We sell home fitness equipment and want a new model at the head of our range.
Please design a motorized treadmill with a television built into its console.

1. Users weigh up to 159 kg (350 lb). They walk and run on the belt and also stand still on either side of it.
2. The supported running surface is at least 1,300 mm long and 450 mm wide. At least 750 mm is clear between the handrails.
3. Belt speed reaches at least 16 km/h.
4. The slope is powered, from level to at least 10%, with the user aboard. It stays put if the power fails.
5. The user can set how soft or firm the surface feels from the console.
6. The handholds beside and in front of the runner take a push or pull of 300 N.
7. If the runner drops back, the belt loses its drive without anyone reaching for a button.
8. The console has the television, sound, moving air, a pulse reading from the hands, and room for a book and two bottles.
9. The belt can be tightened and centred with a hand tool, covers on, with at least 10 mm of adjustment.
10. Floor space is at most 2,350 x 1,050 mm. Mass is at most 135 kg. Two people can move it across a room without a trolley.
11. It runs from a 120 V, 15 A household outlet (NEMA 5-15) with an earthed frame. It accepts a 75 ohm F-type aerial lead and 3.5 mm audio plugs.
12. It is used indoors in a dry room, with household dust.
13. We will order 2,000 a year.

The maker is a steel fabricator with its own plastics moulding. It has no stamping presses, so steel parts must come from stock tube and sheet gauges. Frames are welded and painted before anything is fitted to them.

**Design reasoning**

## What the runner does to the machine

A standing user is 159 x 9.81 = 1,560 N. I take a running landing as 2.5 times that, 3,900 N. Three cases govern:

- standing on one side at mid-length, which bends one side tube
- landing in the middle of the deck
- standing or landing at the front of the belt, which loads the incline drive most

## Three choices that set the layout

| Choice | Taken | Rejected, and why |
|---|---|---|
| Side tubes | 101.6 x 38.1 x 1.9. Over 1,404 mm from foot to lift pivot: 1,560 x 1,404 / 4 = 548 N·m, on 12,900 mm³ = 42 MPa | 50.8 high, same wall: 4,700 mm³ gives 116 MPa, or 291 MPa at 2.5 times. That is too near S355's yield for a welded frame. |
| Incline | Hinged lift frame on wheels, pushed by a short screw actuator | Upright jack: 10% over 1,892 mm needs 189 mm of stroke. With about 170 mm of dead length it is 359 mm long, but only 264 mm lies between floor and hood. |
| Firmness | Leaf springs with a moving fulcrum, beside rubber isolators | Isolators alone have one stiffness. Motor-set preload on coil springs changes where sinking starts, not the spring rate. |

The belt runs between the side tubes, with motor and electrics ahead of it. Two upright tubes stand in front of the frame and lean 23° back, which brings the console over the belt's front end. The handrails stand outside the frame.

## Belt, deck and drive

The belt is 508 mm wide on rollers 1,540 mm apart. The platform is 25 mm MDF, 1,467 mm long, on eight isolators. Across the 678 mm between isolators, a 620 mm strip sees 1,560 x 678 / 4 = 264 N·m, or 4.1 MPa; a landing gives 10 MPa. An 18 mm board would reach 20 MPa, about where MDF breaks. A 0.8 mm phenolic face takes the belt's rubbing.

The motor turns at 4,500 rpm through pulleys of 32 and 76 mm. Over the belt the roller measures 54 mm, so speed is 4,500 x 32/76 x π x 0.054 x 60/1,000 = 19.3 km/h. The margin over 16 km/h allows for sag under load. With friction of 0.2, the heaviest user at 16 km/h takes 312 N x 4.44 m/s = 1.39 kW, so I buy an 1,800 W motor. A sprung idler keeps the ribbed belt tight.

Two M8 bolts, reached through holes in the rear caps, draw the rear axle back. The belt starts 12 mm from the caps' inner guards, and that sets the adjustment.

## Raising the front under load

The actuator's 100 mm stroke swings the lift frame 27.6°. The wheels drop 221 mm at 1,814 mm from the feet: 12.2%.

With the user at the front of the belt, the wheels carry about 930 N of machine (estimated) and 1,560 x 1,506/1,892 = 1,240 N of user. The actuator's lever about the pivot is shortest when level: 2,170 x 488/173 = 6,100 N. At full height the lever grows to 226 mm and the force falls. The bought unit pushes 8,000 N, holds 10,000 N and locks itself.

Its upper lugs reach across the front tube's top to within 4 mm of the front face and are welded round. The tube's front wall then takes the push, not the unsupported middle of its 1.9 mm top.

## A fulcrum that moves

Each leaf is 38 x 7.94 mm, clamped at the rear, with a rubber pad under the platform. A rod with two wheels runs beneath both leaves and shortens the overhang from 277 to 77 mm. From 12EI / (c²(3a + 4c)), with c the overhang and a the span behind it, each leaf goes from about 23 to 325 N/mm. Gears on the wheels run on racks, so both sides stay in step. A 200 mm, 1,500 N screw actuator moves the rod.

## Console, handholds and the safety key

The pulse bar is screwed to a steel frame inside the console, so hand loads bypass the plastic shells. A 300 N pull there acts 1,136 mm from the uprights' feet: 341 N·m, about 50 MPa at the bolt holes even without help from the handrails. The handrails bolt to the frame and the console's ends, and a hoop joins them over the console.

A magnetic key on a cord clips to the runner. Pulled off, it opens a reed switch. That drops the relay feeding mains to the motor controller.

A 12 mm probe can wind its way into the console round the uprights' top plate, and past the edges of the plates that hold the fans. So a wire guard is screwed to both faces of each fan, with 6.4 mm between its rings.

## Materials and processes at 2,000 a year

This volume pays for moulds. Steel shapes come from saw, laser and press brake.

| Pieces | Material | Process | What it asks of the shape |
|---|---|---|---|
| Main tubes, lift frame, uprights | S355 | saw, drill in jig, weld, powder coat | stock sections |
| Brackets, lugs, console frame | S235 | laser or saw, fold, weld | stock gauges |
| Handrails, hoop | S235 tube, 41.3 mm | bend, drill, weld | radius of 95 mm or more |
| Rollers, axles | S235, zinc | saw, turn, grind seats | shoulders for bearings |
| Leaves; fulcrum rod | spring steel; 42CrMo4 | laser-cut hardened stock; turn tempered bar | plain outlines |
| Fulcrum wheels; racks, pulleys | acetal; PA6-GF30 | mould, then finish wheels and pulleys | cored hubs |
| Platform; its face | MDF; phenolic laminate | rout and seal; laser-cut and glue | holes away from edges |
| Foot rails, brackets | aluminium 6063 | extrude, saw, drill | one section |
| Rail covers, upright panels | PVC | extrude, saw, drill panels | even walls |
| Hood, its cover, belly pan | ABS V0 | mould | flame-retardant round mains parts |
| Caps, console back, television housing | ABS | mould | draft, few slides |
| Console base | PP | mould | two slides for bottle holders |
| Feet, spring pads | rubber | press | cored |

## Bought in

Motor, controller, both actuators, belts, bearings, isolators, wheels, television, fans and their guards, speakers, keypad, relay, power supply, cord and fasteners.

## Building it up

1. Weld and paint the frames. Fit feet and isolators.
2. Fit racks, fulcrum drive, leaves and belt guides.
3. Pass platform and rollers through the endless belt, then bolt them down.
4. Fit idler, motor and incline actuator, then the belly pan with its electrics from below, then the lift frame.
5. Fit foot rails, caps and front cover.
6. Bolt on the uprights with the finished console, join the cables and close the panel.
7. Fit handrails and hoop. The hood goes on last, held by four outside screws.

## Check against the brief

| Need | Verdict |
|---|---|
| 1. 159 kg user | **Missed** at the wheels: standing at the front end of one foot rail puts about 1,500 N on one wheel, rated at 120 kg (1,180 N), and a landing on the belt's front corner, 254 mm off the middle between wheels 814 mm apart, 3,900 x 1,506/1,892 x 661/814 + 465 = 3,000 N. Wheels rated at least a tenth above that, 3,300 N, must replace them, and their room in the lift legs has to be worked out again. Frame to be tested: side tube 42 MPa, front tube at the lugs estimated at 130 MPa. The platform sees 10 MPa at each landing, about half of what breaks MDF; its fatigue life has to be worked out before release. |
| 2. Surface and clear width | Met: 1,459 x 508 mm, narrowing to 466 mm between the rear caps' guards; 845 mm |
| 3. 16 km/h | Met unloaded, 19.3 km/h. Not shown with the heaviest runner: 1.39 kW at the belt is 11.6 A at 120 V before any loss, so 15 A asks for 77% from efficiency and power factor together. Both, and the 24 V load, have to be worked out, then tested within 15 A |
| 4. Slope | Met with a standing user: 12.2%, self-locking. **Missed** for a landing at the belt's front end: when level, it puts (3,900 x 1,506/1,892 + 930) x 488/173 = 11,400 N on the actuator, above the 10,000 N it holds. A unit that holds at least 13,000 N must replace it, since the machine's weight is estimated and will grow; its pins, lugs and space have to be worked out again |
| 5. Firmness | Adjustment met: 200 mm of fulcrum travel. How much of it a runner feels beside the eight isolators is to be tested |
| 6. 300 N on handholds | To be tested; only the uprights are worked out, at about 50 MPa. Handrails, hoop, pulse bar, console frame and their screws must follow before release |
| 7. Drive cut | Met by the key circuit; the key's pull-off force, about 9 N, to be tested |
| 8. Console contents | Met: television, two speakers, two fans, four pulse contacts, a book ledge 364 mm wide and 52 mm deep, and two holders for bottles up to about 65 mm across |
| 9. Belt adjustment | Met: 12 mm |
| 10. Floor space | Met: about 2,110 x 942 mm |
| 10. Mass | **Missed**: about 150 kg estimated. Platform, rollers, brackets and motor are sized for the heavy runner. I know no cheap way to take out 15 kg, and the stronger parts will add some: can the buyer accept a heavier machine? |
| 10. Moving | Not shown: it rolls on its front wheels, but the rear takes about 540 N to lift (estimated), too much for one and 270 N each for two. Their grip, and the lift with the stronger parts, have to be worked out and tried |
| 11. Supply and sockets | Plug, sockets and earth wire to the main frame met; the painted joints to console and handrails need toothed washers or earth leads, which aren't in the model yet. Earth continuity there, and total current, to be tested |
| 12. Dry room | Dry room met; the belly pan has open vents, so dust drawn in by the motor's fan is to be tested |
| 13. 2,000 a year | Met by the processes above; not costed |

Weak spots still to be cured:

- **Weld life.** The front tube and crossbar welds are estimated at 3 million steps of an 80 kg runner, about 330 hours at 150 steps a minute. At 159 kg, hard running gives only about 200,000 steps. The front tube needs a thicker wall and the crossbar a larger section, as even a 6.35 mm wall would make it only 1.6 times as strong; both are to be worked out for the 159 kg runner and add mass. The first frames need an endurance test.
- **Guarding.** Missed at the motor: a 12 mm probe can still wind its way to the motor's fan through the actuator's well. A guard on that fan alone would leave the way past the motor to the flywheel, so the well itself has to be closed. The actuator swings 7.6° in it, and the belly pan is lifted over the actuator; a closure that allows both is to be worked out. The motor's cooling then has to be tested.

The model below still has the old wheels, incline actuator, front tube and crossbar, an open actuator's well, and no earth joints to console and handrails. Its release waits for all of these and for the sums and tests above, because a runner or a child could be hurt; the mass waits only for the buyer's answer.

design.py (build123d, millimetres) builds the pieces and their assembly, and ends with product, the parts list, where each made piece names the folder of its shop programs. Its other words: bodies: what moves as one, the first standing still; joins: how the copies of a body hold; joints: a tree, each at 0 in the pose drawn; loops: pins that close a linkage; couples: gears, screws, belts and cables; springs: their two ends; cables: drawn only; order: each copy with the way it comes from, and how far; show: about six seconds of the product at work; along: threaded on before the wire is fixed; carries: the load of its use; yearly: how many are made in a year; spec: the ratings, loads, sizes and flows of such a product. Part 1 of 4:

FILE: design.py
"""Motorized treadmill with a television console. x to the runner's right, y forward from the rear caps, z up."""
from functools import cache
from math import acos, asin, atan2, cos, degrees, hypot, pi, radians, sin, sqrt, tan

from build123d import *


X, Y, Z = Vector(1, 0, 0), Vector(0, 1, 0), Vector(0, 0, 1)
UP, DOWN = (Align.CENTER, Align.CENTER, Align.MIN), (Align.CENTER, Align.CENTER, Align.MAX)
CUT, KEEP = Mode.SUBTRACT, Mode.INTERSECT
SIDES = (1, -1)  # right, left
ACROSS = Plane.YZ.location  # z across the machine, x forward, y up
WALL, DRAFT = 3, 0.6  # mouldings
THIN, SHEET, PLATE, HEAVY, THICK, SLAB = 1.52, 3.04, 4.76, 6.35, 7.94, 9.53  # stock gauges
PILOT, CLEAR = 3.4, 4.6  # for the 4.2 tapping screws, in plastics and thin tube walls; and for M4
SMALL_PILOT, M4 = 2.3, 4  # for the 2.9 tapping screws; tapped holes in steel
LARGE_PILOT, LARGE_CLEAR = 5, 7  # for the 6.3 tapping screws

# Frame. Sections are (width, height, wall)
SIDE_TUBE, CROSS_TUBE, FRONT_TUBE = (101.6, 38.1, 1.9), (38.1, 38.1, 1.9), (50.8, 88.9, 1.9)
FRAME_X, FRAME_Z = 415, 130  # outer face, underside
INNER_X, SIDE_X = FRAME_X - SIDE_TUBE[1], FRAME_X - SIDE_TUBE[1] / 2
MID_Z, TOP_Z = FRAME_Z + SIDE_TUBE[0] / 2, FRAME_Z + SIDE_TUBE[0]
FRAME_REAR, FRAME_FRONT, REAR_LEAN, FRONT_LEAN = 43, 2018, 14, 23
NOSE = Pos(0, FRAME_FRONT, MID_Z) * Rot(FRONT_LEAN, 0, 0)  # the leaning front face: y out of it, z up along it
FRONT_TUBE_Z, HARNESS_HOLE = 10, 22
CROSS_Y, CROSS_Z = (254, 400, 1110, 1609), FRAME_Z + CROSS_TUBE[1] / 2
ANGLE, ANGLE_T = 50.8, 4.76  # roller brackets
LEG_W, LEG_REAR, LEG_KNEE, LEG_FRONT, LEG_LEAN = 70, 40, 145, 330, 10
LEG_X, FOOT_H, FOOT_FLOOR, FOOT_SCREW_Y = 377.5, 48, 6, (66, 106)
LEG_H = FRAME_Z - FOOT_H
FACE_COVER_X, FACE_COVER_Z, FACE_COVER_RETURN, FACE_SCREW_X = 419, (-59, 52), 14, (-340, -170, 170, 340)

# Deck, rollers and belt
BELT_W, BELT_T, ROLLER_D, ROLLER_WALL = 508, 1.6, 50.8, 4.76
REAR_Y, FRONT_Y, AXLE_Z = 85, 1625, 215
REAR_ROLLER_X, FRONT_ROLLER_X, REAR_AXLE_X, FRONT_AXLE_X = 275, 326, 324, 348  # half lengths
AXLE_D, BEARING = 25.4, (20, 47, 14)  # 6204: bore, outside, width
SEAT_GRIP, JOURNAL_D, AXLE_FLOAT = 0.012, 19.97, 0.15  # the outer rings turn and are pressed in; the inner ones slide on, and float at each shoulder
TENSION_X, CAP_SCREW_X, REAR_BRACKET_X, REAR_BRACKET_Y, REAR_LEDGE = 312, 329, 300, 56, 101.6
FRONT_BRACKET_L, AXLE_BOLT_X, REED_HOLE = 49, 338, 42
FRONT_BRACKET_X, FRONT_BRACKET_Y = INNER_X - FRONT_BRACKET_L / 2, FRONT_Y + JOURNAL_D / 2
DECK_W, DECK_REAR, DECK_FRONT, DECK_T, DECK_CORNER, DECK_EDGE = 726, 125, 1592, 25, 10, 4
DECK_NOSE, DECK_FACE_T = (568, 22), 0.8  # the platform's front corners are cut back for the pulley; its sliding face
DECK_TOP = AXLE_Z + ROLLER_D / 2 - DECK_FACE_T
DECK_Z, DECK_BOLT_HOLE, DECK_SINK = DECK_TOP - DECK_T, 9, (20, 9.1)
ISOLATOR_D, ISOLATOR_H, ISOLATOR_X, ISOLATOR_Y = 40, 30, 339, (195, 700, 1320, 1544)
SHELF_W, SHELF_REACH, SHELF_FIN, WEB_Z = 50, 59, 11, (FRAME_Z + 4, TOP_Z - 4)  # shelves between gussets; the flat of the side tube's web
SHELF_Z = DECK_Z - ISOLATOR_H
GUIDE, GUIDE_X = (57.15, 25.4, 3.2), BELT_W / 2 + 5

# Drive. 4,500 rpm x 32 / 76 on a roller of 54 over the belt gives 19.3 km/h
MOTOR_D, MOTOR_L, MOTOR_X, MOTOR_Y, MOTOR_H = 102, 240, -135, 1836, 53
MOTOR_BOLTS, MOTOR_FOOT, MOTOR_SLOT = (90, 144), 4, (25, 9)  # slots in its foot take up 16 of the belt's length either way
TRAY_W, TRAY_Z, TRAY_LIP, EARTH_AT = 210, 116, 50, (80, 1930)
MOTOR_Z = TRAY_Z + HEAVY + MOTOR_H
FLYWHEEL_D, FLYWHEEL_X, MOTOR_PULLEY_D, MOTOR_FAN = 120, (-295, -260), 32, (90, 14)
RIBS, RIB_PITCH, GROOVE = 8, 2.34, (0.5, 2.1, 40)  # ISO 9982 PJ. Groove: root, depth, angle
PULLEY_D, PULLEY_W, PULLEY_HUB, PULLEY_BORE, MAGNET_R, REED_GAP = 76, 26, 13, ROLLER_D - 0.08, 32, 3.2
DRIVE_X, DRIVE_BELT_W, DRIVE_BELT_T, PULLEY_PIN = PULLEY_W / 2 - FRONT_ROLLER_X, RIBS * RIB_PITCH, 2, 5
IDLER_D, IDLER_W, IDLER_AT, IDLER_BEARING, IDLER_SPACER = 46, 22, (1738, 215), (8, 22, 7), 10  # on a 608, where a belt of 610 puts it
IDLER_BORE = IDLER_BEARING[1] - 0.08
ARM_AT, ARM_TAIL, ARM_SPACER, POST_D, POST_THREAD, POST_HOLE = (1800, 218), 74, 5, 19.05, 13, 18
ARM_X = DRIVE_X - IDLER_BEARING[2] / 2 - IDLER_SPACER - PLATE
SPRING_WIRE, SPRING_D, SPRING_FREE, SPRING_L = 2, 16, 75, 100
SPRING_X, SPRING_Y, SPRING_Z = ARM_X + PLATE / 2, ARM_AT[0] + 9, ARM_AT[1] - ARM_TAIL

# Cushioning
TRACK, CUSHION_X, CLAMP_PITCH = (25.4, 63.5, 1.9), 295, 19
TRACK_SLEEVE, FRAME_SLEEVE, TRACK_HOLE, FRAME_HOLE = (9.525, 1.3), (12.7, 1.8), 9.8, 13  # keep bolts from crushing the tubes
TRACK_PLAY, LARGE_WASHER = 12, (18, 6.4, 1.6)  # the tracks' wide holes take up the weldment's scatter; ISO 7093 M6
MODULE, TEETH, BACKLASH, GEAR_X, GEAR_W, RIM_END, HUB_END = 1.5, 23, 0.25, -20, 8, 10, 19
FULCRUM_D, ROD_D, ROD_END_D, WHEEL_BORE, PIN_X = MODULE * TEETH, 17.462, 9.5, 9.6, 15
ROD_X, ROD_SHOULDER_X = CUSHION_X + HUB_END + 2, CUSHION_X + GEAR_X - GEAR_W
YOKE, YOKE_ENDS, YOKE_REACH, YOKE_HOLE = (28.575, 4.2), (-12, 40), 24, 17.86  # a tube on the ram's end carries the rod
RUNWAY = CROSS_TUBE[1] - FULCRUM_D
ROD_Z, LEAF_Z = FRAME_Z + RUNWAY + FULCRUM_D / 2, FRAME_Z + CROSS_TUBE[1]
LEAF_W, PAD_Y, PAD_D, PAD_FLOOR = 38, 1050, 44, 6
PAD_H = DECK_Z - LEAF_Z - THICK + 0.5  # presses 0.5 into the platform
# Actuators: pin to pin drawn in, stroke, pin holes, eye, rod, tube, motor, motor's length, gearbox
CUSHION_UNIT, INCLINE_UNIT = (305, 200, 6.4, 20, 20, 33, 38, 58, 30), (270, 100, 10.2, 28, 25, 38, 46, 92, 45)
CUSHION_LUG, CUSHION_FORK = 25, CUSHION_UNIT[3] + 0.6
CUSHION_PIN_Y = CROSS_Y[1] + CROSS_TUBE[0] / 2 + CUSHION_LUG
YOKE_Y = CUSHION_PIN_Y + CUSHION_UNIT[0]
ROD_Y = YOKE_Y + YOKE_REACH
RACK_Y, RACK_L, RACK_SCREW = ROD_Y + 21 * pi * MODULE, 270, 127

# Incline
LIFT_TUBE, CROSSBAR, LIFT_X = (63.5, 38.1, 2.3), (50.8, 50.8, 3.4), 407
PIVOT_Y, PIVOT_Z, PIVOT_D, PIVOT_BORE, PIVOT_L, PIVOT_FOOT = 1490, 86, 17.9, 10.5, 53, (34.925, 7)
BUSH_BORE, BUSH_OD, BUSH_L, BUSH_FLANGE, BUSH_T, BUSH_CHAMFER = 18, 24, 18, 30, 3, 0.6  # ISO 2795; its s7 outside is tight in a reamed H7 hole
LIFT_REAR, LIFT_FRONT, LIFT_MITRE = -20, 512, 12
WHEEL_D, WHEEL_W, WHEEL_AT, WHEEL_SLOT = 75, 21, (490, -19), (24, 74)
LIFT_TILT = degrees(asin((PIVOT_Z - WHEEL_D / 2) / hypot(*WHEEL_AT)) + atan2(WHEEL_AT[1], WHEEL_AT[0]))
LIFT = Pos(0, PIVOT_Y, PIVOT_Z) * Rot(-LIFT_TILT, 0, 0)
CROSSBAR_AT, ROD_EYE_AT, INCLINE_X, INCLINE_SLOPE, EYE_R = (165, -6), (226, -24), 55, 40, 15
LOWER_PIN = (LIFT * Pos(INCLINE_X, *ROD_EYE_AT)).position
INCLINE_WAY = Vector(0, -cos(radians(INCLINE_SLOPE)), -sin(radians(INCLINE_SLOPE)))
UPPER_PIN = LOWER_PIN - INCLINE_WAY * INCLINE_UNIT[0]
FORK, INCLINE_PIN, HOUSING_T = 30, 40, 2.5  # room between the lugs; shoulder of their screws; wall of the wheel housings
LUG_TOE = 4  # from the frame's front face to the upper lugs

# Foot rails, caps and hood share one outline: across from RAIL_X, up from the frame's top
RAIL_X, RAIL_REAR, RAIL_FRONT = 345, 173, 1445
RAIL_Y, RAIL_L = (RAIL_REAR + RAIL_FRONT) / 2, RAIL_FRONT - RAIL_REAR
OUTER, INNER, CROWN, EAVE_H, INNER_H, LIP_H, CROWN_H, RAIL_WALL = 75, -65, 34.5, 16, 25, 13, 35, 2.5
CHANNEL, CHANNEL_H, TREAD_RIBS, TREAD_PITCH = 32, 24, 6, 9.5
RAIL_SCREW_Y, BRACKET_W, BRACKET_T, BRACKET_RISER, BRACKET_SCREW_X, BRACKET_PITCH = (-570, -190, 190, 570), 66, 10, 30, 60, 22
CAP_Y, CAP_HEEL, CAP_SEAM_Z, CAP_CHEEK, GUARD_X, GUARD_R, KEYHOLE = 5, 139, 240, 62, 233, 42, (36, 17)
RECESS_Y, RECESS_TOP_Y = 1865, 1928
BRIDGE, BRIDGE_X, BRIDGE_Y, BRIDGE_POST_X = (38.1, 19.05, 1.5), (-285, 365), 1676, -215  # carries the cover where toes land
COVER_X, COVER_REAR, COVER_Z, COVER_T = RAIL_X + INNER + 5, DECK_FRONT, 251, 2.5
COVER_RIBS, COVER_PITCH, COVER_RIB_H, COVER_EAR, COVER_KEEL = 30, 18.5, 6, 46, (2, 11, 1770)  # keels under the front ears: thick, deep, rear end
COVER_SCREWS = [(s * x, y) for s in SIDES for x, y in ((325, 1790), (8 * COVER_PITCH, 1938))]
HOOD_POSTS = [(s * x, y) for s in SIDES for x, y in ((SIDE_X, 1520), (FRONT_BRACKET_X, 1647), (SIDE_X, 1790), (SIDE_X, 1940))]  # it stands on these
HOOD_TAB, HOOD_TAB_Z, HOOD_HOLE = (19.05, 12.7, 3.2), 8, 5.5
HOOD_TABS = [NOSE * Pos(s * 200, 0, FRONT_TUBE_Z + FRONT_TUBE[1] / 2) * Rot(0, 0, 180) for s in SIDES]
HOOD_TABS += [Pos(s * (RAIL_X + OUTER - WALL - 0.4), RAIL_FRONT + 30, TOP_Z) * Rot(0, 0, 90 * s) for s in SIDES]
HOOD_SCREWS = [tab * Pos(0, -WALL - gap, HOOD_TAB_Z) * Rot(90, 0, 0) for tab, gap in zip(HOOD_TABS, (0, 0, 0.3, 0.3))]

# Belly pan and electrics
PAN_X, PAN_REAR, PAN_FRONT, PAN_Z, PAN_SCREW_Y, PAN_DRAFT = 372, 1605, 1996, 103, (1700, 1930), 1
PAN_FLOOR, STAND, WELL, WELL_Y = PAN_Z + WALL, 11, (64, 250, 110), 1805
VENTS = ((-305, 8), (-8, 2), (202, 2), (342, 2))  # middle and count, beside the tray and the supply
CONTROLLER_AT, CONTROLLER, CONTROLLER_HOLES = (240, 1686), (220, 110, 55), (200, 90)
SUPPLY_AT, SUPPLY, SUPPLY_HOLES = (272, 1845), (98, 199, 38), (80, 120)
POWER_BOARD_AT, POWER_BOARD, POWER_HOLES = (140, 1828), (84, 130), (74, 120)
RELAY_AT, RELAY, RELAY_HOLES = (150, 1935), (50.5, 33.5, 47), 60
BOARD_T, BOARD_HOLE, BOARD_CORNER = 1.6, 3.2, 2
# Connectors: first pin on the board, pitch, pins
POWER_PORTS = {"supply": (22, 55, -5.08, 2), "incline": (-16, 55, -5.08, 2), "cushion": (-21, -55, 5.08, 2), "controller": (22, -56, 2.5, 2), "reed": (4, -56, 2.5, 2),
               "harness": (8, -38, 2.5, 11), "incline sensor": (2, 57, 2.5, 2), "cushion sensor": (-7, -56, 2.5, 2), "relay": (30, 8, 2.5, 2)}
CONSOLE_PORTS = {"harness": (-14, -31, 2.5, 11), "television": (-2.5, 31, 2.5, 5), "right fan": (-44, 31, 2.5, 2), "left fan": (40, 31, 2.5, 2), "key": (18, -31, 2.5, 2),
                 "right knob": (-28, 31, 2.5, 3), "left knob": (22, 31, 2.5, 3), "pulse": (-36, -31, 2.5, 4), "keypad": (28, -31, 2.5, 8)}
INLET = Pos(0, PAN_FRONT, FRAME_Z) * Rot(-PAN_DRAFT, 0, 0) * Pos(0, 0, -13.5) * Rot(-90, 0, 0)  # z out of the pan's front wall
BREAKER_X, CORD_X, ANTENNA_X, BREAKER_HOLE, CORD_HOLE, ANTENNA_D = 230, 285, 320, (28.5, 13), (15.9, 14.3), 9.5

# Console: x across, y up its face, z toward the runner; the television's face is z = 0
CONSOLE_LEAN = 38
CONSOLE = Pos(0, 1533, 1074) * Rot(90 - CONSOLE_LEAN, 0, 0)
FACE_Z, FACE_R, POD_RISE, PARTING_Z, BACK_Z, BACK_R = -80, 656, 18, -102, -160, 628  # shells are arcs in plan
CONSOLE_X, WING_X, CONSOLE_LOW, WING_TOP, CONSOLE_TOP = 432, 426, -8, 340, 444
POD_X, POD_TOP, RING_AT, RING_R = 259, (192, 172), (343, 116), 52  # fan pods: inner side; top edge, inside and outside; ring in the grille
TROUGH_X, TROUGH_W, TROUGH_LOW, TROUGH_Z = 160, 108, 215, -136  # bottle holders
TV_X, TV_H, PANEL_X, PANEL_Z, SCREEN_Y, LEDGE_Y, LEDGE_Z = 255, 368, 186, -4, (194, 351), 177, 48
KNOB_X, KNOB_Y, KNOB_D, KNOB_H, KEY_Y, KEY_BOSS, JACK_X = 143, 133, 46, 19, 36, (36, 5), (33, 53)
KEY_D, KEY_H, KEY_FLOOR, KEY_DISH, KEY_EYE, KEY_MAGNET = 20, 10, 1, 1.5, 13, (15, 5)  # a magnet holds the key in a shallow dish, with about 9 N
KEY = Pos(0, KEY_Y, PANEL_Z + KEY_BOSS[1] - KEY_DISH)
SWITCH_Z, SWITCH_T, SWITCH_PITCH = -14, 3, 14  # a reed switch beside the key
SWITCH = Pos(-12, KEY_Y + 19, SWITCH_Z) * Rot(180, 0, 0)
# Flat printed keys: start, stop, firm, soft, fan, program, enter, and the television's power, source, mute, channel and volume. The knobs set speed and incline
KEYPAD, KEYPAD_Y, KEYPAD_TAIL = (200, 90, 0.6), 112, (22, 2.5, 71)  # the tail's slot: size and y
MODULE_SIZE, MODULE_HOLES, MODULE_Y, MODULE_EAR_Z = (372, 164, 22), (400, 112), sum(SCREEN_Y) / 2, -16
CONSOLE_BOARD_Y, CONSOLE_BOARD, CONSOLE_HOLES, CONSOLE_BOARD_Z = 116, (120, 76), (110, 66), -16
DOOR, DOOR_SCREW, TV_DRAFT = (56, 46, 2), 16, 1
DOOR_PILOT = SMALL_PILOT - 0.15  # at its floor; it widens by the wall's draft, so that the mould's slide draws out
DOOR_AT = Pos(0, 0, FACE_Z - 1) * Rot(-TV_DRAFT, 0, 0) * Pos(0, 0, 44) * Rot(90, 0, 0)  # z out of the television's underside
TV_SCREWS, TV_SEAT_Z = [(s * 232, y) for s in SIDES for y in (65, 275)], -20
BASE_SCREWS = [(s * 92, y) for s in SIDES for y in (65, 135)]
BACK_SCREWS = [(s * x, y) for s in SIDES for x, y in ((385, 322), (55, 400), (205, 150))]
BEAM, BEAM_Y, BEAM_Z, SWEEP = (25.4, 25.4, 1.9), 38, -118, 30  # steel frame inside
WING_AT, WING_PLATE, FAN_Y, SPEAKER_Y = (328, -8), (132, 27, 295), 112, 250
WINGS = [CONSOLE * Pos(s * WING_AT[0], 0, WING_AT[1]) * Rot(0, -s * SWEEP, 0) for s in SIDES]
FAN_S, FAN_T, FAN_PITCH, FAN_BORE, SPEAKER_HOLE, SPEAKER_PITCH = 120, 25, 105, 115.6, 61, 53
FAN_WIRE = 1.6  # of the guards on both faces of each fan
BEAM_X = WING_AT[0] - (WING_AT[1] - BEAM_Z - (THIN + BEAM[1] / 2) / cos(radians(SWEEP))) / tan(radians(SWEEP))
FOOT_PLATE_Z = BEAM_Z - BEAM[1] / 2 - THICK
TOP_PLATE_Z, TOP_PLATE, CONSOLE_BOLTS = FOOT_PLATE_Z - PLATE, (222, 108), (100, 50)
BAR_D, BAR_WALL, BAR_Y, BAR_Z, BAR_L, BAR_SWEEP, BAR_R = 34.925, 1.9, BEAM_Y - BEAM[0] / 2, 124, 402, 9.5, 140
BAR_LUG, BAR_SCREWS = (350, 393), (359, 372, 385)  # a lug under each end is screwed to the console's steel arm
LEAD_HOLE, LEAD_COLLAR = 8, (6.2, 3.2)  # leads of the contacts, in moulded collars
GRIP_L, GRIP_T, GRIP_SCREWS, GRIP_PLAY, CONTACT_L, CONTACT_T, CONTACT_ARC = 238, 2.5, (44, 226), 2, 160, 0.46, 90
CONTACT_X = sum(GRIP_SCREWS) / 2
BAR = CONSOLE * Pos(0, BAR_Y, BAR_Z)

# Upright, along NOSE
UPRIGHT, UPRIGHT_R, UPRIGHT_X, UPRIGHT_LOW = (25.4, 76.2, 1.9), 11, 90, -45  # flat oval tube
UPRIGHT_Y, UPRIGHT_BOLT_Z, UPRIGHT_PLATE = THICK + UPRIGHT[1] / 2, (-12, 32), (230, 78)
UPRIGHT_MITRE = 90 - CONSOLE_LEAN - FRONT_LEAN
_low = (CONSOLE.inverse() * NOSE * Pos(0, UPRIGHT_Y, 0)).position
UPRIGHT_TOP = (TOP_PLATE_Z - _low.Z) / cos(radians(UPRIGHT_MITRE))
TOP_PLATE_Y = _low.Y + UPRIGHT_TOP * sin(radians(UPRIGHT_MITRE))
PANEL_W, PANEL_T, SHORT_PANEL_LOW = 2 * UPRIGHT_X - UPRIGHT[0], 2.5, 55
RUNG_Z, RUNG_H, RUNG_SCREW = (150, 480, 810), 38.1, 9
COUPLER_X, COUPLER_Z, HARNESS_PLUG, ANTENNA_COUPLER = 30, 670, (22, 11, 34), (11, 45)  # the console unplugs behind the long panel

# Handrails
HAND_D, HAND_WALL, HAND_X, HAND_Y, HAND_LOW, HAND_R = 41.275, 1.5, 443, 1168, 135, 620
HAND_Z, JOINT_Y, HOOP_Y, HOOP_PEAK, HOOP_R, HOOP_WALL = 186, 123, 398, 2.5, 95, 1.3  # in the console's axes
SOCKET_R, SOCKET_H, HAND_BOLT_Z, HAND_SLEEVE_L = 28, 96, (157, 203), 39
HAND_BOSS, HAND_BOSS_HOLE, HAND_THREAD = 15.875, 16, 25  # tapped sleeves in the side tubes
SLEEVE_D, SLEEVE_L, HOOP_SCREW_Y = 38.1, 150, (25, 55)

TAB_Y, TAB_BACK, TAB_T, TAB_BOLT_Y, TAB_BOLT_Z = (8, 90), 18, 3.42, (28, 70), 78
END_X = HAND_X - TAB_T / 2 - THICK


# ---------- features that many pieces share

def at(point, axis, x=None):
    """A place whose z runs along axis."""
    return Plane(point, x_dir=x, z_dir=axis).location


def spot(place, x=0, y=0, z=0):
    return (place * Pos(x, y, z)).position


def way(place, vector):
    return spot(place, *vector) - place.position


def corners(size, centre=(0, 0)):
    return [(centre[0] + a * size[0] / 2, centre[1] + b * size[1] / 2) for a in SIDES for b in SIDES]


def holes(d, depth, along, *points):
    with Locations(*[at(p, along) for p in points]):
        Cylinder(d / 2, depth, align=UP, mode=CUT)


def cones(d, height, flare, along, *points, mode=Mode.ADD):
    """Cones that are d across at the points and widen by flare degrees a side."""
    with Locations(*[at(p, along) for p in points]):
        Cone(d / 2, d / 2 + height * tan(radians(flare)), height, align=UP, mode=mode)

def prism(plane, points, amount, taper=0, inset=0):
    with BuildPart() as solid:
        with BuildSketch(plane):
            Polygon(*points, align=None)
            if inset:
                offset(amount=-inset, kind=Kind.INTERSECTION)
        extrude(amount=amount, taper=taper)
    return solid.part


def block(centre, size, amount, taper=0, radius=0, along=Z):
    """A drafted block that stands on a rectangle."""
    with BuildPart() as solid:
        with BuildSketch(Plane(centre, x_dir=X, z_dir=along)):
            RectangleRounded(*size, radius) if radius else Rectangle(*size)
        extrude(amount=amount, taper=taper)
    return solid.part


def box_tube(plane, section, start, end, radius=None):
    w, h, wall = section
    radius = radius or 2 * wall
    with BuildPart() as tube:
        with BuildSketch(plane.offset(start)):
            RectangleRounded(w, h, radius)
            RectangleRounded(w - 2 * wall, h - 2 * wall, radius - wall, mode=CUT)
        extrude(amount=end - start)
    return tube.part


def angle_bar(length, wide=ANGLE, high=ANGLE, t=ANGLE_T):
    """Along x about its middle, with the legs to +y and +z."""
    return prism(Plane.YZ.offset(-length / 2), [(0, 0), (wide, 0), (wide, t), (t, t), (t, high), (0, high)], length)


def ring(outside, bore, height):
    with BuildPart() as part:
        Cylinder(outside / 2, height, align=UP)
        holes(bore, height, Z, (0, 0, 0))
    return part.part


def strip(points, t, radius):
    """The section of a bent strip, from its middle line and its inside radius."""
    with BuildLine(mode=Mode.PRIVATE) as middle:
        FilletPolyline(*points, radius=radius + t / 2)
    face = middle.wire().offset_2d(t / 2, side=Side.LEFT, closed=False)
    other = middle.wire().offset_2d(t / 2, side=Side.RIGHT, closed=False)
    ends = [Edge.make_line(p, min((other @ 0, other @ 1), key=lambda q: (q - p).length)) for p in (face @ 0, face @ 1)]
    return Face(Wire([*face.edges(), *other.edges(), *ends]))


def bent_tube(points, radius, d, wall=0):
    with BuildPart() as tube:
        with BuildLine() as path:
            FilletPolyline(*points, radius=radius)
        with BuildSketch(Plane(points[0], z_dir=Vector(points[1]) - Vector(points[0]))):
            Circle(d / 2)
            if wall:
                Circle(d / 2 - wall, mode=CUT)
        sweep(path=path.wire())
    return tube.part


def shell(body, bosses=(), wall=WALL, along=Z):
    """body(0) hollowed by body(wall). A boss is (tip, outside, pilot, depth), and runs along to the wall."""
    with BuildPart() as room:
        add(body(wall))
        for tip, d, _, depth in bosses:
            cones(d, depth + 12, DRAFT, along, tip, mode=CUT)
    with BuildPart() as part:
        add(body(0))
        add(room.part, mode=CUT)
        for tip, _, pilot, depth in bosses:
            holes(pilot, depth, along, tip)
    return part.part


def lug(points, eye, eye_r, hole, t):
    """A flat lug: a straight-sided root through points, closed by tangents to a round eye."""
    def touch(p, side):
        turn = atan2(p[1] - eye[1], p[0] - eye[0]) + side * acos(eye_r / hypot(p[0] - eye[0], p[1] - eye[1]))
        return eye[0] + eye_r * cos(turn), eye[1] + eye_r * sin(turn)
    with BuildPart() as part:
        with BuildSketch():
            Polygon(*points, touch(points[-1], 1), eye, touch(points[0], -1), align=None)
            with Locations(eye):
                Circle(eye_r)
                Circle(hole / 2, mode=CUT)
        extrude(amount=t)
    return part.part


def plate(size, t, radius, *drilled, centre=(0, 0)):
    """A flat plate; drilled: (diameter, points)."""
    with BuildPart() as part:
        with BuildSketch():
            with Locations(centre):
                RectangleRounded(*size, radius)
            for d, points in drilled:
                with Locations(*points):
                    Circle(d / 2, mode=CUT)
        extrude(amount=t)
    return part.part


# ---------- welded frame

def make_side_tube():
    half, wide, wall = SIDE_TUBE[0] / 2, SIDE_TUBE[1], SIDE_TUBE[2]
    with BuildPart() as tube:
        add(box_tube(Plane.ZX, SIDE_TUBE, 0, FRAME_FRONT + half))
        split(bisect_by=Plane(Pos(0, FRAME_REAR) * Rot(-90 - REAR_LEAN, 0, 0)))
        split(bisect_by=Plane(Pos(0, FRAME_FRONT) * Rot(90 + FRONT_LEAN, 0, 0)))
        for y in RAIL_SCREW_Y:  # two rows, so that it serves on either side
            holes(LARGE_PILOT, wall, -Z, *[(s * (RAIL_X + BRACKET_SCREW_X - SIDE_X), RAIL_Y + y + k * BRACKET_PITCH, half) for s in SIDES for k in (-1, 0, 1)])
        holes(PILOT, wall, Z, *[(0, y, -half) for y in PAN_SCREW_Y])
        holes(HAND_BOSS_HOLE, wide, X, *[(-wide / 2, HAND_Y, z - MID_Z) for z in HAND_BOLT_Z])
    return tube.part


def make_cross_tube():
    with BuildPart() as tube:
        add(box_tube(Plane.YZ, CROSS_TUBE, -INNER_X, INNER_X))
        holes(TRACK_HOLE, CROSS_TUBE[1], -Z, *[(s * CUSHION_X + k * CLAMP_PITCH / 2, 0, CROSS_TUBE[1] / 2) for s in SIDES for k in SIDES])
    return tube.part


def make_front_tube():
    deep, wall = FRONT_TUBE[0], FRONT_TUBE[2]
    with BuildPart() as tube:
        add(box_tube(Plane.YZ, FRONT_TUBE, -INNER_X, INNER_X))
        holes(HARNESS_HOLE + 0.5, deep, -Y, (0, deep / 2, 0))
        holes(11, wall, -Y, *[(s * UPRIGHT_X, deep / 2, z - FRONT_TUBE_Z) for s in SIDES for z in UPRIGHT_BOLT_Z])
        holes(PILOT, wall, -Y, *[(x, deep / 2, 0) for x in FACE_SCREW_X])
    return tube.part


def make_upright_plate():
    return plate(UPRIGHT_PLATE, THICK, 5, (HARNESS_HOLE, [(0, 0)]), (8, [(s * UPRIGHT_X, z - FRONT_TUBE_Z) for s in SIDES for z in UPRIGHT_BOLT_Z]))


def make_rear_leg():
    """Sole and rear wall, between two cheeks."""
    lean, rear = tan(radians(LEG_LEAN)), LEG_REAR + PLATE / 2
    with BuildPart() as leg:
        with BuildSketch(Plane.YZ):
            add(strip([(LEG_KNEE, PLATE / 2), (rear, PLATE / 2), (rear + (LEG_H - 3) * lean, LEG_H - 0.5)], PLATE, 5))
        extrude(amount=LEG_W / 2 - SHEET, both=True)
        holes(5, PLATE, Z, *[(0, y, 0) for y in FOOT_SCREW_Y])
    return leg.part


def make_leg_cheek():
    return prism(Plane.XY, [(LEG_REAR, 0), (LEG_KNEE, 0), (LEG_FRONT, LEG_H - 5), (LEG_FRONT, LEG_H), (LEG_REAR + LEG_H * tan(radians(LEG_LEAN)), LEG_H)], SHEET)


def rear_foot_body(wall=0):
    heel = FOOT_H * tan(radians(LEG_LEAN))
    with BuildPart() as foot:
        add(block((0, (LEG_REAR - heel + LEG_KNEE) / 2, FOOT_H), (LEG_W - 2, LEG_KNEE - LEG_REAR + heel), FOOT_H, 4, 6, -Z))
        split(bisect_by=Plane(Pos(0, LEG_KNEE, FOOT_H - 4) * Rot(112, 0, 0)))
    return foot.part


def make_rear_foot():
    with BuildPart() as foot:
        add(rear_foot_body())
        for y in FOOT_SCREW_Y:  # wells for the screws
            add(block((0, y - 5, 0), (44, 34), FOOT_H - FOOT_FLOOR, 3, 8), mode=CUT)
        holes(5.5, FOOT_H, Z, *[(0, y, 0) for y in FOOT_SCREW_Y])
    return foot.part


def make_shelf_bracket():
    """Two gussets on a back that spans the side tube's web, so that the load goes into its top and bottom. y is the height, z points to the deck."""
    side, (low, top) = (SHELF_W + SHEET) / 2, WEB_Z
    gusset = [(low, 0), (top, 0), (top, SHELF_FIN), (SHELF_Z + 16, SHELF_FIN), (SHELF_Z, SHELF_REACH), (SHELF_Z - 10, SHELF_REACH), (low, SHELF_FIN)]
    with BuildPart() as bracket:
        with BuildSketch(Plane.XZ.offset(-top)):
            add(strip([(-side, SHELF_REACH), (-side, SHEET / 2), (side, SHEET / 2), (side, SHELF_REACH)], SHEET, SHEET))
        extrude(amount=top - low, dir=-Y)
        with BuildSketch(Plane.YZ) as outline:
            Polygon(*gusset, align=None)
            fillet(outline.vertices().sort_by_distance((*gusset[3], 0))[0], 12)
        extrude(amount=SHELF_W, both=True, mode=KEEP)
    return bracket.part


def make_deck_shelf():
    deep = SHELF_REACH - 2 * SHEET
    return plate((deep, SHELF_W), PLATE, 2, (9, [(0, 0)]), centre=(INNER_X - ISOLATOR_X - SHELF_REACH + deep / 2, 0))


def make_rear_bracket():
    """The rear axle slides on its long leg. Both ends are drilled alike, so that it serves on either side."""
    length, high = INNER_X - REAR_BRACKET_X, ANGLE_T + JOURNAL_D / 2
    middle = REAR_BRACKET_X + length / 2
    with BuildPart() as bracket:
        add(angle_bar(length, REAR_LEDGE))
        for d, x in ((8.5, TENSION_X - middle), (M4, CAP_SCREW_X - middle)):
            holes(d, ANGLE_T, Y, *[(s * x, 0, high) for s in SIDES])
    return bracket.part


def make_front_bracket():
    """Holds the front axle, on either side."""
    with BuildPart() as bracket:
        add(angle_bar(FRONT_BRACKET_L))
        holes(8.5, ANGLE_T, Y, *[(s * (FRONT_BRACKET_X - AXLE_BOLT_X), 0, TOP_Z - AXLE_Z) for s in SIDES])
        holes(M4, ANGLE_T, Y, (0, 0, REED_HOLE))
    return bracket.part


def make_motor_tray():
    """Its lips lie on the last cross tube and on the front tube."""
    rear, floor = CROSS_Y[-1] + CROSS_TUBE[0] / 2 + HEAVY / 2, TRAY_Z + HEAVY / 2
    face = spot(NOSE, 0, -FRONT_TUBE[0] - HEAVY / 2)
    front = [(face.Y + (face.Z - z) * tan(radians(FRONT_LEAN)), z) for z in (floor, TRAY_Z + TRAY_LIP)]
    with BuildPart() as tray:
        with BuildSketch(Plane.YZ):
            add(strip([(rear, TRAY_Z + TRAY_LIP), (rear, floor), *front], HEAVY, 6.5))
        extrude(amount=TRAY_W / 2, both=True)
        holes(8, HEAVY, Z, *[(x, y, TRAY_Z) for x, y in corners(MOTOR_BOLTS, (0, MOTOR_Y))])
        holes(M4, HEAVY, Z, (*EARTH_AT, TRAY_Z))
    return tray.part


def make_cover_bridge():
    return box_tube(Plane.YZ, BRIDGE, *BRIDGE_X)


def make_bridge_post():
    return box_tube(Plane.XY, BRIDGE, TRAY_Z + HEAVY, TOP_Z)


def make_hood_tab():
    with BuildPart() as tab:
        add(angle_bar(25, *HOOD_TAB))
        holes(M4, HOOD_TAB[2], Y, (0, 0, HOOD_TAB_Z))
    return tab.part


def make_pivot_plate():
    low, top = [z - PIVOT_Z for z in WEB_Z]
    return lug([(10, low), (10, top), (-65, top), (-65, low)], (0, 0), 22, PIVOT_BORE, SLAB)


def make_upper_lug():
    """Its toe reaches across the front tube's top and is welded round, so that the front wall takes the actuator's push."""
    pin, back, top = (NOSE.inverse() * Pos(UPPER_PIN)).position, -FRONT_TUBE[0], FRONT_TUBE_Z + FRONT_TUBE[1] / 2
    return lug([(back - 5, 8), (back, 8), (back, top), (-LUG_TOE, top), (-LUG_TOE, top + 5)], (pin.Y, pin.Z), EYE_R, 10.4, PLATE)


def make_cushion_lug():
    return lug([(-CUSHION_LUG, 11), (-CUSHION_LUG, -15)], (0, 0), 10, 6.4, PLATE)


def make_track():
    half = (CROSS_Y[2] - CROSS_Y[1]) / 2
    with BuildPart() as track:
        add(box_tube(Plane.ZX, TRACK, CROSS_Y[1] - CROSS_TUBE[0] / 2, CROSS_Y[2] + CROSS_TUBE[0] / 2))
        holes(TRACK_PLAY, TRACK[0], -Z, *[(x, y, TRACK[0] / 2) for x, y in corners((CLAMP_PITCH, 2 * half), (0, CROSS_Y[1] + half))])
        holes(PILOT, TRACK[2], -Z, *[(0, RACK_Y + s * RACK_SCREW, TRACK[0] / 2) for s in SIDES])
    return track.part


def make_track_sleeve():
    return ring(TRACK_SLEEVE[0], TRACK_SLEEVE[0] - 2 * TRACK_SLEEVE[1], TRACK[0] + CROSS_TUBE[1])


def make_frame_sleeve():
    with BuildPart() as sleeve:
        add(ring(HAND_BOSS, 6.8, SIDE_TUBE[1]))
        holes(8, HAND_THREAD, -Z, (0, 0, SIDE_TUBE[1]))
    return sleeve.part


def make_idler_post():
    with BuildPart() as post:
        Cylinder(POST_D / 2, INNER_X + ARM_X - ARM_SPACER, align=DOWN)
        holes(6, POST_THREAD, -Z, (0, 0, 0))
        holes(5, POST_HOLE - 1.5, -Z, (0, 0, 0))
    return post.part


def make_spring_tab():
    return plate((INNER_X + SPRING_X + 10, 18), PLATE, 1.5, (5, [(0, 0)]), centre=((10 - INNER_X - SPRING_X) / 2, 0))


# ---------- deck, rollers and drive

def make_platform():
    spots = [(s * ISOLATOR_X, y, DECK_T) for s in SIDES for y in ISOLATOR_Y]
    with BuildPart() as deck:
        with BuildSketch() as outline:
            with Locations((0, DECK_REAR)):
                for wide, front in ((DECK_W, DECK_FRONT - DECK_NOSE[1]), (DECK_NOSE[0], DECK_FRONT)):
                    Rectangle(wide, front - DECK_REAR, align=(Align.CENTER, Align.MIN))
            fillet(outline.vertices(), DECK_CORNER)
        extrude(amount=DECK_T)
        fillet(deck.faces().sort_by(Axis.Z)[-1].edges(), DECK_EDGE)
        holes(DECK_BOLT_HOLE, DECK_T, -Z, *spots)
        holes(*DECK_SINK, -Z, *spots)
    return deck.part


def make_deck_face():
    """The laminate that the waxed belt slides on."""
    return plate((DECK_NOSE[0] - 2 * DECK_EDGE, DECK_FRONT - DECK_REAR - 2 * DECK_EDGE), DECK_FACE_T, DECK_CORNER - DECK_EDGE, centre=(0, (DECK_FRONT + DECK_REAR) / 2))


def roller_tube(half):
    with BuildPart() as tube:
        Cylinder(ROLLER_D / 2, 2 * half)
        Cylinder(ROLLER_D / 2 - ROLLER_WALL, 2 * half, mode=CUT)
        for s in SIDES:
            holes(BEARING[1] - SEAT_GRIP, BEARING[2], Z * -s, (0, 0, s * half))
        chamfer(tube.edges().group_by(Axis.Z)[0] + tube.edges().group_by(Axis.Z)[-1], 0.4)
    return tube.part


def make_rear_roller():
    return roller_tube(REAR_ROLLER_X)


def make_front_roller():
    with BuildPart() as tube:
        add(roller_tube(FRONT_ROLLER_X))
        holes(PULLEY_PIN, ROLLER_WALL + 1, -X, (ROLLER_D / 2, 0, PULLEY_W + PULLEY_HUB / 2 - FRONT_ROLLER_X))
    return tube.part


def axle(half, roller, bolt):
    with BuildPart() as bar:
        Cylinder(JOURNAL_D / 2, 2 * half)
        chamfer(bar.edges().filter_by(GeomType.CIRCLE), 1)
        Cylinder(AXLE_D / 2, 2 * (roller - BEARING[2] - AXLE_FLOAT))
        holes(8, AXLE_D, X, *[(-AXLE_D / 2, 0, s * bolt) for s in SIDES])
    return bar.part


def make_rear_axle():
    return axle(REAR_AXLE_X, REAR_ROLLER_X, TENSION_X)


def make_front_axle():
    return axle(FRONT_AXLE_X, FRONT_ROLLER_X, AXLE_BOLT_X)


def make_belt_guide():
    with BuildPart() as guide:
        add(angle_bar(30, *GUIDE))
        holes(6.6, GUIDE[2], Z, *[(0, CUSHION_X + s * CLAMP_PITCH / 2 - GUIDE_X, 0) for s in SIDES])
    return guide.part


GROOVE_Z = [RIB_PITCH * (k - (RIBS - 1) / 2) for k in range(RIBS)]


def grooves(d):
    """The room of the motor belt's ribs, about z = 0."""
    root, depth, angle = GROOVE
    mouth = root / 2 + (depth + 0.1) * tan(radians(angle / 2))
    with BuildPart() as room:
        with BuildSketch(Plane.XZ):
            with Locations(*[(d / 2, z) for z in GROOVE_Z]):
                Polygon((-depth, -root / 2), (0.1, -mouth), (0.1, mouth), (-depth, root / 2), align=None)
        revolve(axis=Axis.Z)
    return room.part


def make_roller_pulley(machined=True):
    """Grooved about z = 0; the hub is pressed on the roller and pinned to it."""
    half, hub, rim = PULLEY_W / 2, ROLLER_D + 7, PULLEY_D - 9
    with BuildPart() as pulley:
        for s in SIDES:
            cones(PULLEY_D, half, -DRAFT, Z * s, (0, 0, 0))
            cones(rim, half, DRAFT, Z * s, (0, 0, s * WALL / 2), mode=CUT)
        cones(hub, half, -DRAFT, -Z, (0, 0, 0))
        cones(hub, half + PULLEY_HUB, -DRAFT, Z, (0, 0, 0))
        cones(10, half, -DRAFT, -Z, (MAGNET_R, 0, 0))
        holes(6.15, 3, Z, (MAGNET_R, 0, -half))
        cones(4.5, half - WALL / 2, -1, Z, (MAGNET_R, 0, -half), mode=CUT)
        for s in SIDES:
            cones(ROLLER_D - 1.2, 2 * half, DRAFT, Z * s, (0, 0, 0), mode=CUT)
        if machined:
            add(grooves(PULLEY_D), mode=CUT)
            holes(PULLEY_BORE, 2 * PULLEY_W, Z, (0, 0, -half))
            cones(PULLEY_BORE + 1, 1, -45, -Z, (0, 0, half + PULLEY_HUB), mode=CUT)
            holes(PULLEY_PIN, 6, -X, (hub / 2, 0, half + PULLEY_HUB / 2))
    return pulley.part


def make_idler_pulley(machined=True):
    half, seat = IDLER_W / 2, IDLER_BEARING[2] / 2
    with BuildPart() as pulley:
        for s in SIDES:
            cones(IDLER_D, half, -DRAFT, Z * s, (0, 0, 0))
            cones(IDLER_D - 2 * WALL, half, DRAFT, Z * s, (0, 0, s * WALL / 2), mode=CUT)
            cones(IDLER_BEARING[1] + 7, half, -DRAFT, Z * s, (0, 0, 0))
        cones(IDLER_BEARING[1] - 1, 2 * seat, 1, Z, (0, 0, -seat), mode=CUT)
        if machined:
            holes(IDLER_BORE, 2 * seat, Z, (0, 0, -seat))
        cones(IDLER_BEARING[1] + 0.2, half, 2, Z, (0, 0, seat), mode=CUT)
        cones(IDLER_BEARING[1], half, 2, -Z, (0, 0, -seat - 1.5), mode=CUT)
        Cylinder(IDLER_BEARING[1] / 2 - 1.2, IDLER_W, mode=CUT)
    return pulley.part


def make_idler_arm():
    tip = (IDLER_AT[0] - ARM_AT[0], IDLER_AT[1] - ARM_AT[1])
    with BuildPart() as arm:
        with BuildSketch():
            SlotCenterPoint((tip[0] / 2, tip[1] / 2), tip, 22)
            SlotCenterPoint((0, -ARM_TAIL / 2), (0, -ARM_TAIL), 2 * (SPRING_Y - ARM_AT[0]))
            with Locations((0, 0), tip):
                Circle(4.1, mode=CUT)
            with Locations((0, -ARM_TAIL)):
                Circle(3, mode=CUT)
        extrude(amount=PLATE)
    return arm.part


def make_idler_spring():
    return ring(SPRING_D, SPRING_D - 2 * SPRING_WIRE, SPRING_L)


# ---------- cushioning

def make_leaf_spring():
    rear, tip = -CROSS_TUBE[0] / 2, PAD_Y - CROSS_Y[1]
    return plate((LEAF_W, tip + PAD_D / 2 - rear), THICK, 6, (6.6, [(-CLAMP_PITCH / 2, 0), (CLAMP_PITCH / 2, 0), (0, tip)]), centre=(0, (tip + PAD_D / 2 + rear) / 2))

def make_spring_pad():
    with BuildPart() as pad:
        cones(PAD_D, PAD_H, -4, Z, (0, 0, 0))
        fillet(pad.edges().group_by(Axis.Z)[-1], 3)
        cones(19, PAD_H, 2, Z, (0, 0, PAD_FLOOR), mode=CUT)
        holes(6.4, PAD_FLOOR, Z, (0, 0, 0))
    return pad.part

def make_rack():
    """A runway for the wheel, with the teeth beside it on the same pitch line."""
    pitch, root, flank = pi * MODULE, RUNWAY - 1.25 * MODULE, tan(radians(20))
    half, inner = (pitch / 2 - BACKLASH) / 2, GEAR_X - GEAR_W - 1
    with BuildPart() as rack:
        add(block(((inner + GEAR_X + 0.5) / 2, 0, 0), (GEAR_X + 0.5 - inner, RACK_L), root))
        add(block(((GEAR_X + 0.5 + RIM_END + 2) / 2, 0, 0), (RIM_END + 1.5 - GEAR_X, RACK_L), RUNWAY))
        with BuildSketch(Plane.YZ.offset(inner)):
            with Locations((0, root)):
                with GridLocations(pitch, 0, 52, 1):
                    Trapezoid(2 * (half + 1.25 * MODULE * flank), 2.25 * MODULE, 70, align=(Align.CENTER, Align.MIN))
        extrude(amount=GEAR_W + 0.5)
        add(block(((inner + RIM_END + 2) / 2, 0, 0), (RIM_END + 2 - inner, RACK_L), 10, 1), mode=KEEP)
        holes(CLEAR, RUNWAY, Z, *[(0, s * RACK_SCREW, 0) for s in SIDES])
    return rack.part


def make_cushion_wheel(machined=True):
    """The tread rolls on the runway and slides under the leaf. Wheel and gear in one moulding"""
    pitch_r, base_r = FULCRUM_D / 2, FULCRUM_D / 2 * cos(radians(20))
    involute = lambda r: tan(acos(min(base_r / r, 1))) - acos(min(base_r / r, 1))
    def flank(r, side):
        turn = side * (pi / 2 / TEETH + involute(pitch_r) - involute(r))
        return r * cos(turn), r * sin(turn)
    with BuildSketch() as tooth:
        with BuildLine():
            for s in SIDES:
                Line(flank(pitch_r - 2 * MODULE, s), flank(base_r, s))
                ThreePointArc(*[flank(r, s) for r in (base_r, pitch_r, pitch_r + MODULE)])
            for r in (pitch_r - 2 * MODULE, pitch_r + MODULE):
                Line(flank(r, 1), flank(r, -1))
        make_face()
    with BuildPart() as wheel:
        with BuildSketch(Plane.XY.offset(GEAR_X)):
            Circle(pitch_r - 1.25 * MODULE)
            with PolarLocations(0, TEETH):
                add(tooth.sketch)
        extrude(amount=-GEAR_W)
        if machined:
            add(rods((FULCRUM_D, GEAR_X, RIM_END)))
        else:
            cones(FULCRUM_D + 1, RIM_END - GEAR_X, -DRAFT, Z, (0, 0, GEAR_X))
        cones(28, RIM_END - GEAR_X, DRAFT, Z, (0, 0, GEAR_X + WALL), mode=CUT)
        spokes = block((0, 0, GEAR_X + 1), (30, 2.4), RIM_END - GEAR_X - 2, DRAFT)
        with PolarLocations(0, 4, angular_range=180):
            add(spokes)
        cones(25, GEAR_W, DRAFT, -Z, (0, 0, GEAR_X), mode=CUT)
        cones(16, HUB_END - GEAR_X, -DRAFT, Z, (0, 0, GEAR_X))
        cones(16, GEAR_W, -DRAFT, -Z, (0, 0, GEAR_X))
        cones(WHEEL_BORE - 1.2, HUB_END - GEAR_X + GEAR_W, DRAFT, Z, (0, 0, GEAR_X - GEAR_W), mode=CUT)
        if machined:
            holes(WHEEL_BORE, HUB_END - GEAR_X + GEAR_W, -Z, (0, 0, HUB_END))
            holes(3, 20, X, (-10, 0, PIN_X))
    return wheel.part


def make_cushion_rod():
    with BuildPart() as rod:
        Cylinder(ROD_END_D / 2, 2 * ROD_X)
        chamfer(rod.edges().filter_by(GeomType.CIRCLE), 0.5)
        Cylinder(ROD_D / 2, 2 * ROD_SHOULDER_X - 1)
        holes(3, ROD_D, X, *[(-ROD_D / 2, 0, s * (CUSHION_X + PIN_X)) for s in SIDES])
    return rod.part


def make_cushion_yoke():
    d, wall = YOKE
    with BuildPart() as yoke:
        add(rods((d, *YOKE_ENDS), bore=d - 2 * wall))
        for hole, z in ((CUSHION_UNIT[2], 0), (YOKE_HOLE, YOKE_REACH)):
            holes(hole, d, Y, (0, -d / 2, z))
    return yoke.part


# ---------- lift frame

LIFT_END = Pos(0, LIFT_REAR) * Rot(LIFT_MITRE - 90, 0, 0)


def make_lift_leg():
    high, wide, wall = LIFT_TUBE
    with BuildPart() as leg:
        add(box_tube(Plane.ZX, LIFT_TUBE, LIFT_REAR - high, LIFT_FRONT))
        split(bisect_by=Plane(LIFT_END))
        holes(BUSH_OD, wide, X, (-wide / 2, 0, 0))
        holes(10.2, wide, X, (-wide / 2, *WHEEL_AT))
        with BuildSketch(Plane.XY.offset(-high / 2)):  # the wheel stands out through the floor
            with Locations((0, LIFT_FRONT)):
                SlotOverall(2 * WHEEL_SLOT[1], WHEEL_SLOT[0], rotation=90)
        extrude(amount=wall, mode=CUT)
    return leg.part


def make_pivot_sleeve():
    """Its bolt clamps its wide foot to the pivot plate; the leg's bushes turn on it."""
    with BuildPart() as sleeve:
        Cylinder(PIVOT_D / 2, PIVOT_L, align=UP)
        chamfer(sleeve.edges().group_by(Axis.Z)[-1], 0.5)
        Cylinder(PIVOT_FOOT[0] / 2, PIVOT_FOOT[1], align=UP)
        holes(PIVOT_BORE, PIVOT_L, Z, (0, 0, 0))
    return sleeve.part


def make_crossbar():
    return box_tube(Plane.YZ, CROSSBAR, LIFT_TUBE[1] / 2 - LIFT_X, LIFT_X - LIFT_TUBE[1] / 2)


def make_lower_lug():
    face, low = CROSSBAR_AT[0] + CROSSBAR[0] / 2, CROSSBAR_AT[1] - CROSSBAR[1] / 2
    return lug([(face, low + CROSSBAR[1] - 5), (face, low + 3)], ROD_EYE_AT, EYE_R, 10.4, PLATE)


def wheel_housing_body(wall=0):
    """About the wheel's axle; it lies over the leg's end and hoods the wheel."""
    low, top = -11, LIFT_TUBE[0] / 2 - WHEEL_AT[1] + HOUSING_T + 0.2 - wall
    rear, nose = -16 - 2 * wall, WHEEL_D / 2 + 10 - wall
    with BuildPart() as body:
        add(block((0, (rear + nose) / 2, top), (LIFT_TUBE[1] + 2 * (HOUSING_T - wall), nose - rear), top - low, -DRAFT, along=-Z))
        fillet(body.edges().filter_by(Axis.X).group_by(Axis.Z)[-1].sort_by(Axis.Y)[-1], 15 - wall)
        fillet([e for e in body.edges() if abs(e.center().X) > 1 and e.center().Z > 0 and e.center().Y > rear + 2], 5 - wall)
    return body.part


def make_wheel_housing():
    with BuildPart() as housing:
        add(shell(wheel_housing_body, wall=HOUSING_T))
        add(block((0, 0, -11), (2 * LIFT_TUBE[1], 11), 16.3, 1), mode=CUT)  # straddles the bolt
    return housing.part


# ---------- rails, caps and covers

def make_foot_rail():
    w, floor, lip = RAIL_WALL, CHANNEL_H + RAIL_WALL, CROWN_H - 2
    channel = lambda s: [(s * CROWN, CROWN_H), (s * (CHANNEL - 4), CROWN_H), (s * (CHANNEL - 4), lip), (s * CHANNEL, lip), (s * CHANNEL, floor)]
    outline = [(OUTER, 0), (OUTER, EAVE_H), *channel(1), *channel(-1)[::-1], (INNER, INNER_H), (INNER, LIP_H), (INNER + w, LIP_H), (INNER + w, INNER_H - 1.6),
               (-CROWN, CROWN_H - 2.8), (-CROWN, CHANNEL_H), (CROWN, CHANNEL_H), (CROWN, CROWN_H - 2.8), (OUTER - w, EAVE_H - 1.6), (OUTER - w, 0)]
    with BuildPart() as rail:
        with BuildSketch(Plane.XZ) as section:
            Polygon(*outline, align=None)
            fillet(section.vertices(), 0.6)
        extrude(amount=RAIL_L / 2, both=True)
        holes(CLEAR, w, Z, *[(0, y, CHANNEL_H) for y in RAIL_SCREW_Y])
    return rail.part


def make_rail_cover():
    """Slides into the rail's channel, over the screws."""
    floor, top, half = CHANNEL_H + RAIL_WALL, CROWN_H - 2.2, CHANNEL - 0.2
    with BuildPart() as cover:
        with BuildSketch(Plane.XZ):
            with Locations((0, top - 1)):
                Rectangle(2 * half, 2)
            with Locations(*[(s * x, floor) for s in SIDES for x in (half - 1, TREAD_PITCH)]):
                Rectangle(2, top - floor, align=(Align.CENTER, Align.MIN))
            with Locations((0, top)):
                with GridLocations(TREAD_PITCH, 0, TREAD_RIBS, 1):
                    Trapezoid(5, 3, 72, align=(Align.CENTER, Align.MIN))
        extrude(amount=RAIL_L / 2, both=True)
    return cover.part


def make_rail_bracket():
    """Stands on the side tube and reaches over the platform's edge, under the whole tread."""
    t, riser, toe, tip = BRACKET_T, BRACKET_RISER, BRACKET_SCREW_X + 8, -CHANNEL
    with BuildPart() as bracket:
        with BuildSketch(Plane.XZ) as section:
            Polygon((riser, 0), (toe, 0), (toe, t), (riser + t, t), (riser + t, CHANNEL_H), (tip, CHANNEL_H), (tip, CHANNEL_H - t), (riser, CHANNEL_H - t), align=None)
            fillet(section.vertices(), 1.5)
        extrude(amount=BRACKET_W / 2, both=True)
        holes(LARGE_CLEAR, t, Z, *[(BRACKET_SCREW_X, k * BRACKET_PITCH, 0) for k in (-1, 0, 1)])
        holes(M4, t, -Z, (0, 0, CHANNEL_H))
    return bracket.part


def cap_facets(inset):
    """The cap's faceted rear: it leans forward, and more so above the seam."""
    with BuildPart() as facets:
        for z, lean, mode in ((FRAME_Z, REAR_LEAN, Mode.ADD), (CAP_SEAM_Z + 3, 2.4 * REAR_LEAN, KEEP)):
            y = CAP_Y + (z - FRAME_Z) * tan(radians(REAR_LEAN)) + 1.15 * inset
            with BuildSketch(Plane.XY.offset(z)):
                Polygon((RAIL_X - 85, y + 25), (RAIL_X - CROWN, y), (RAIL_X + CROWN, y), (RAIL_X + 85, y + 26), (RAIL_X + 85, 400), (RAIL_X - 85, 400), align=None)
            extrude(amount=200, dir=(0, sin(radians(lean)), cos(radians(lean))), both=True, mode=mode)
    return facets.part
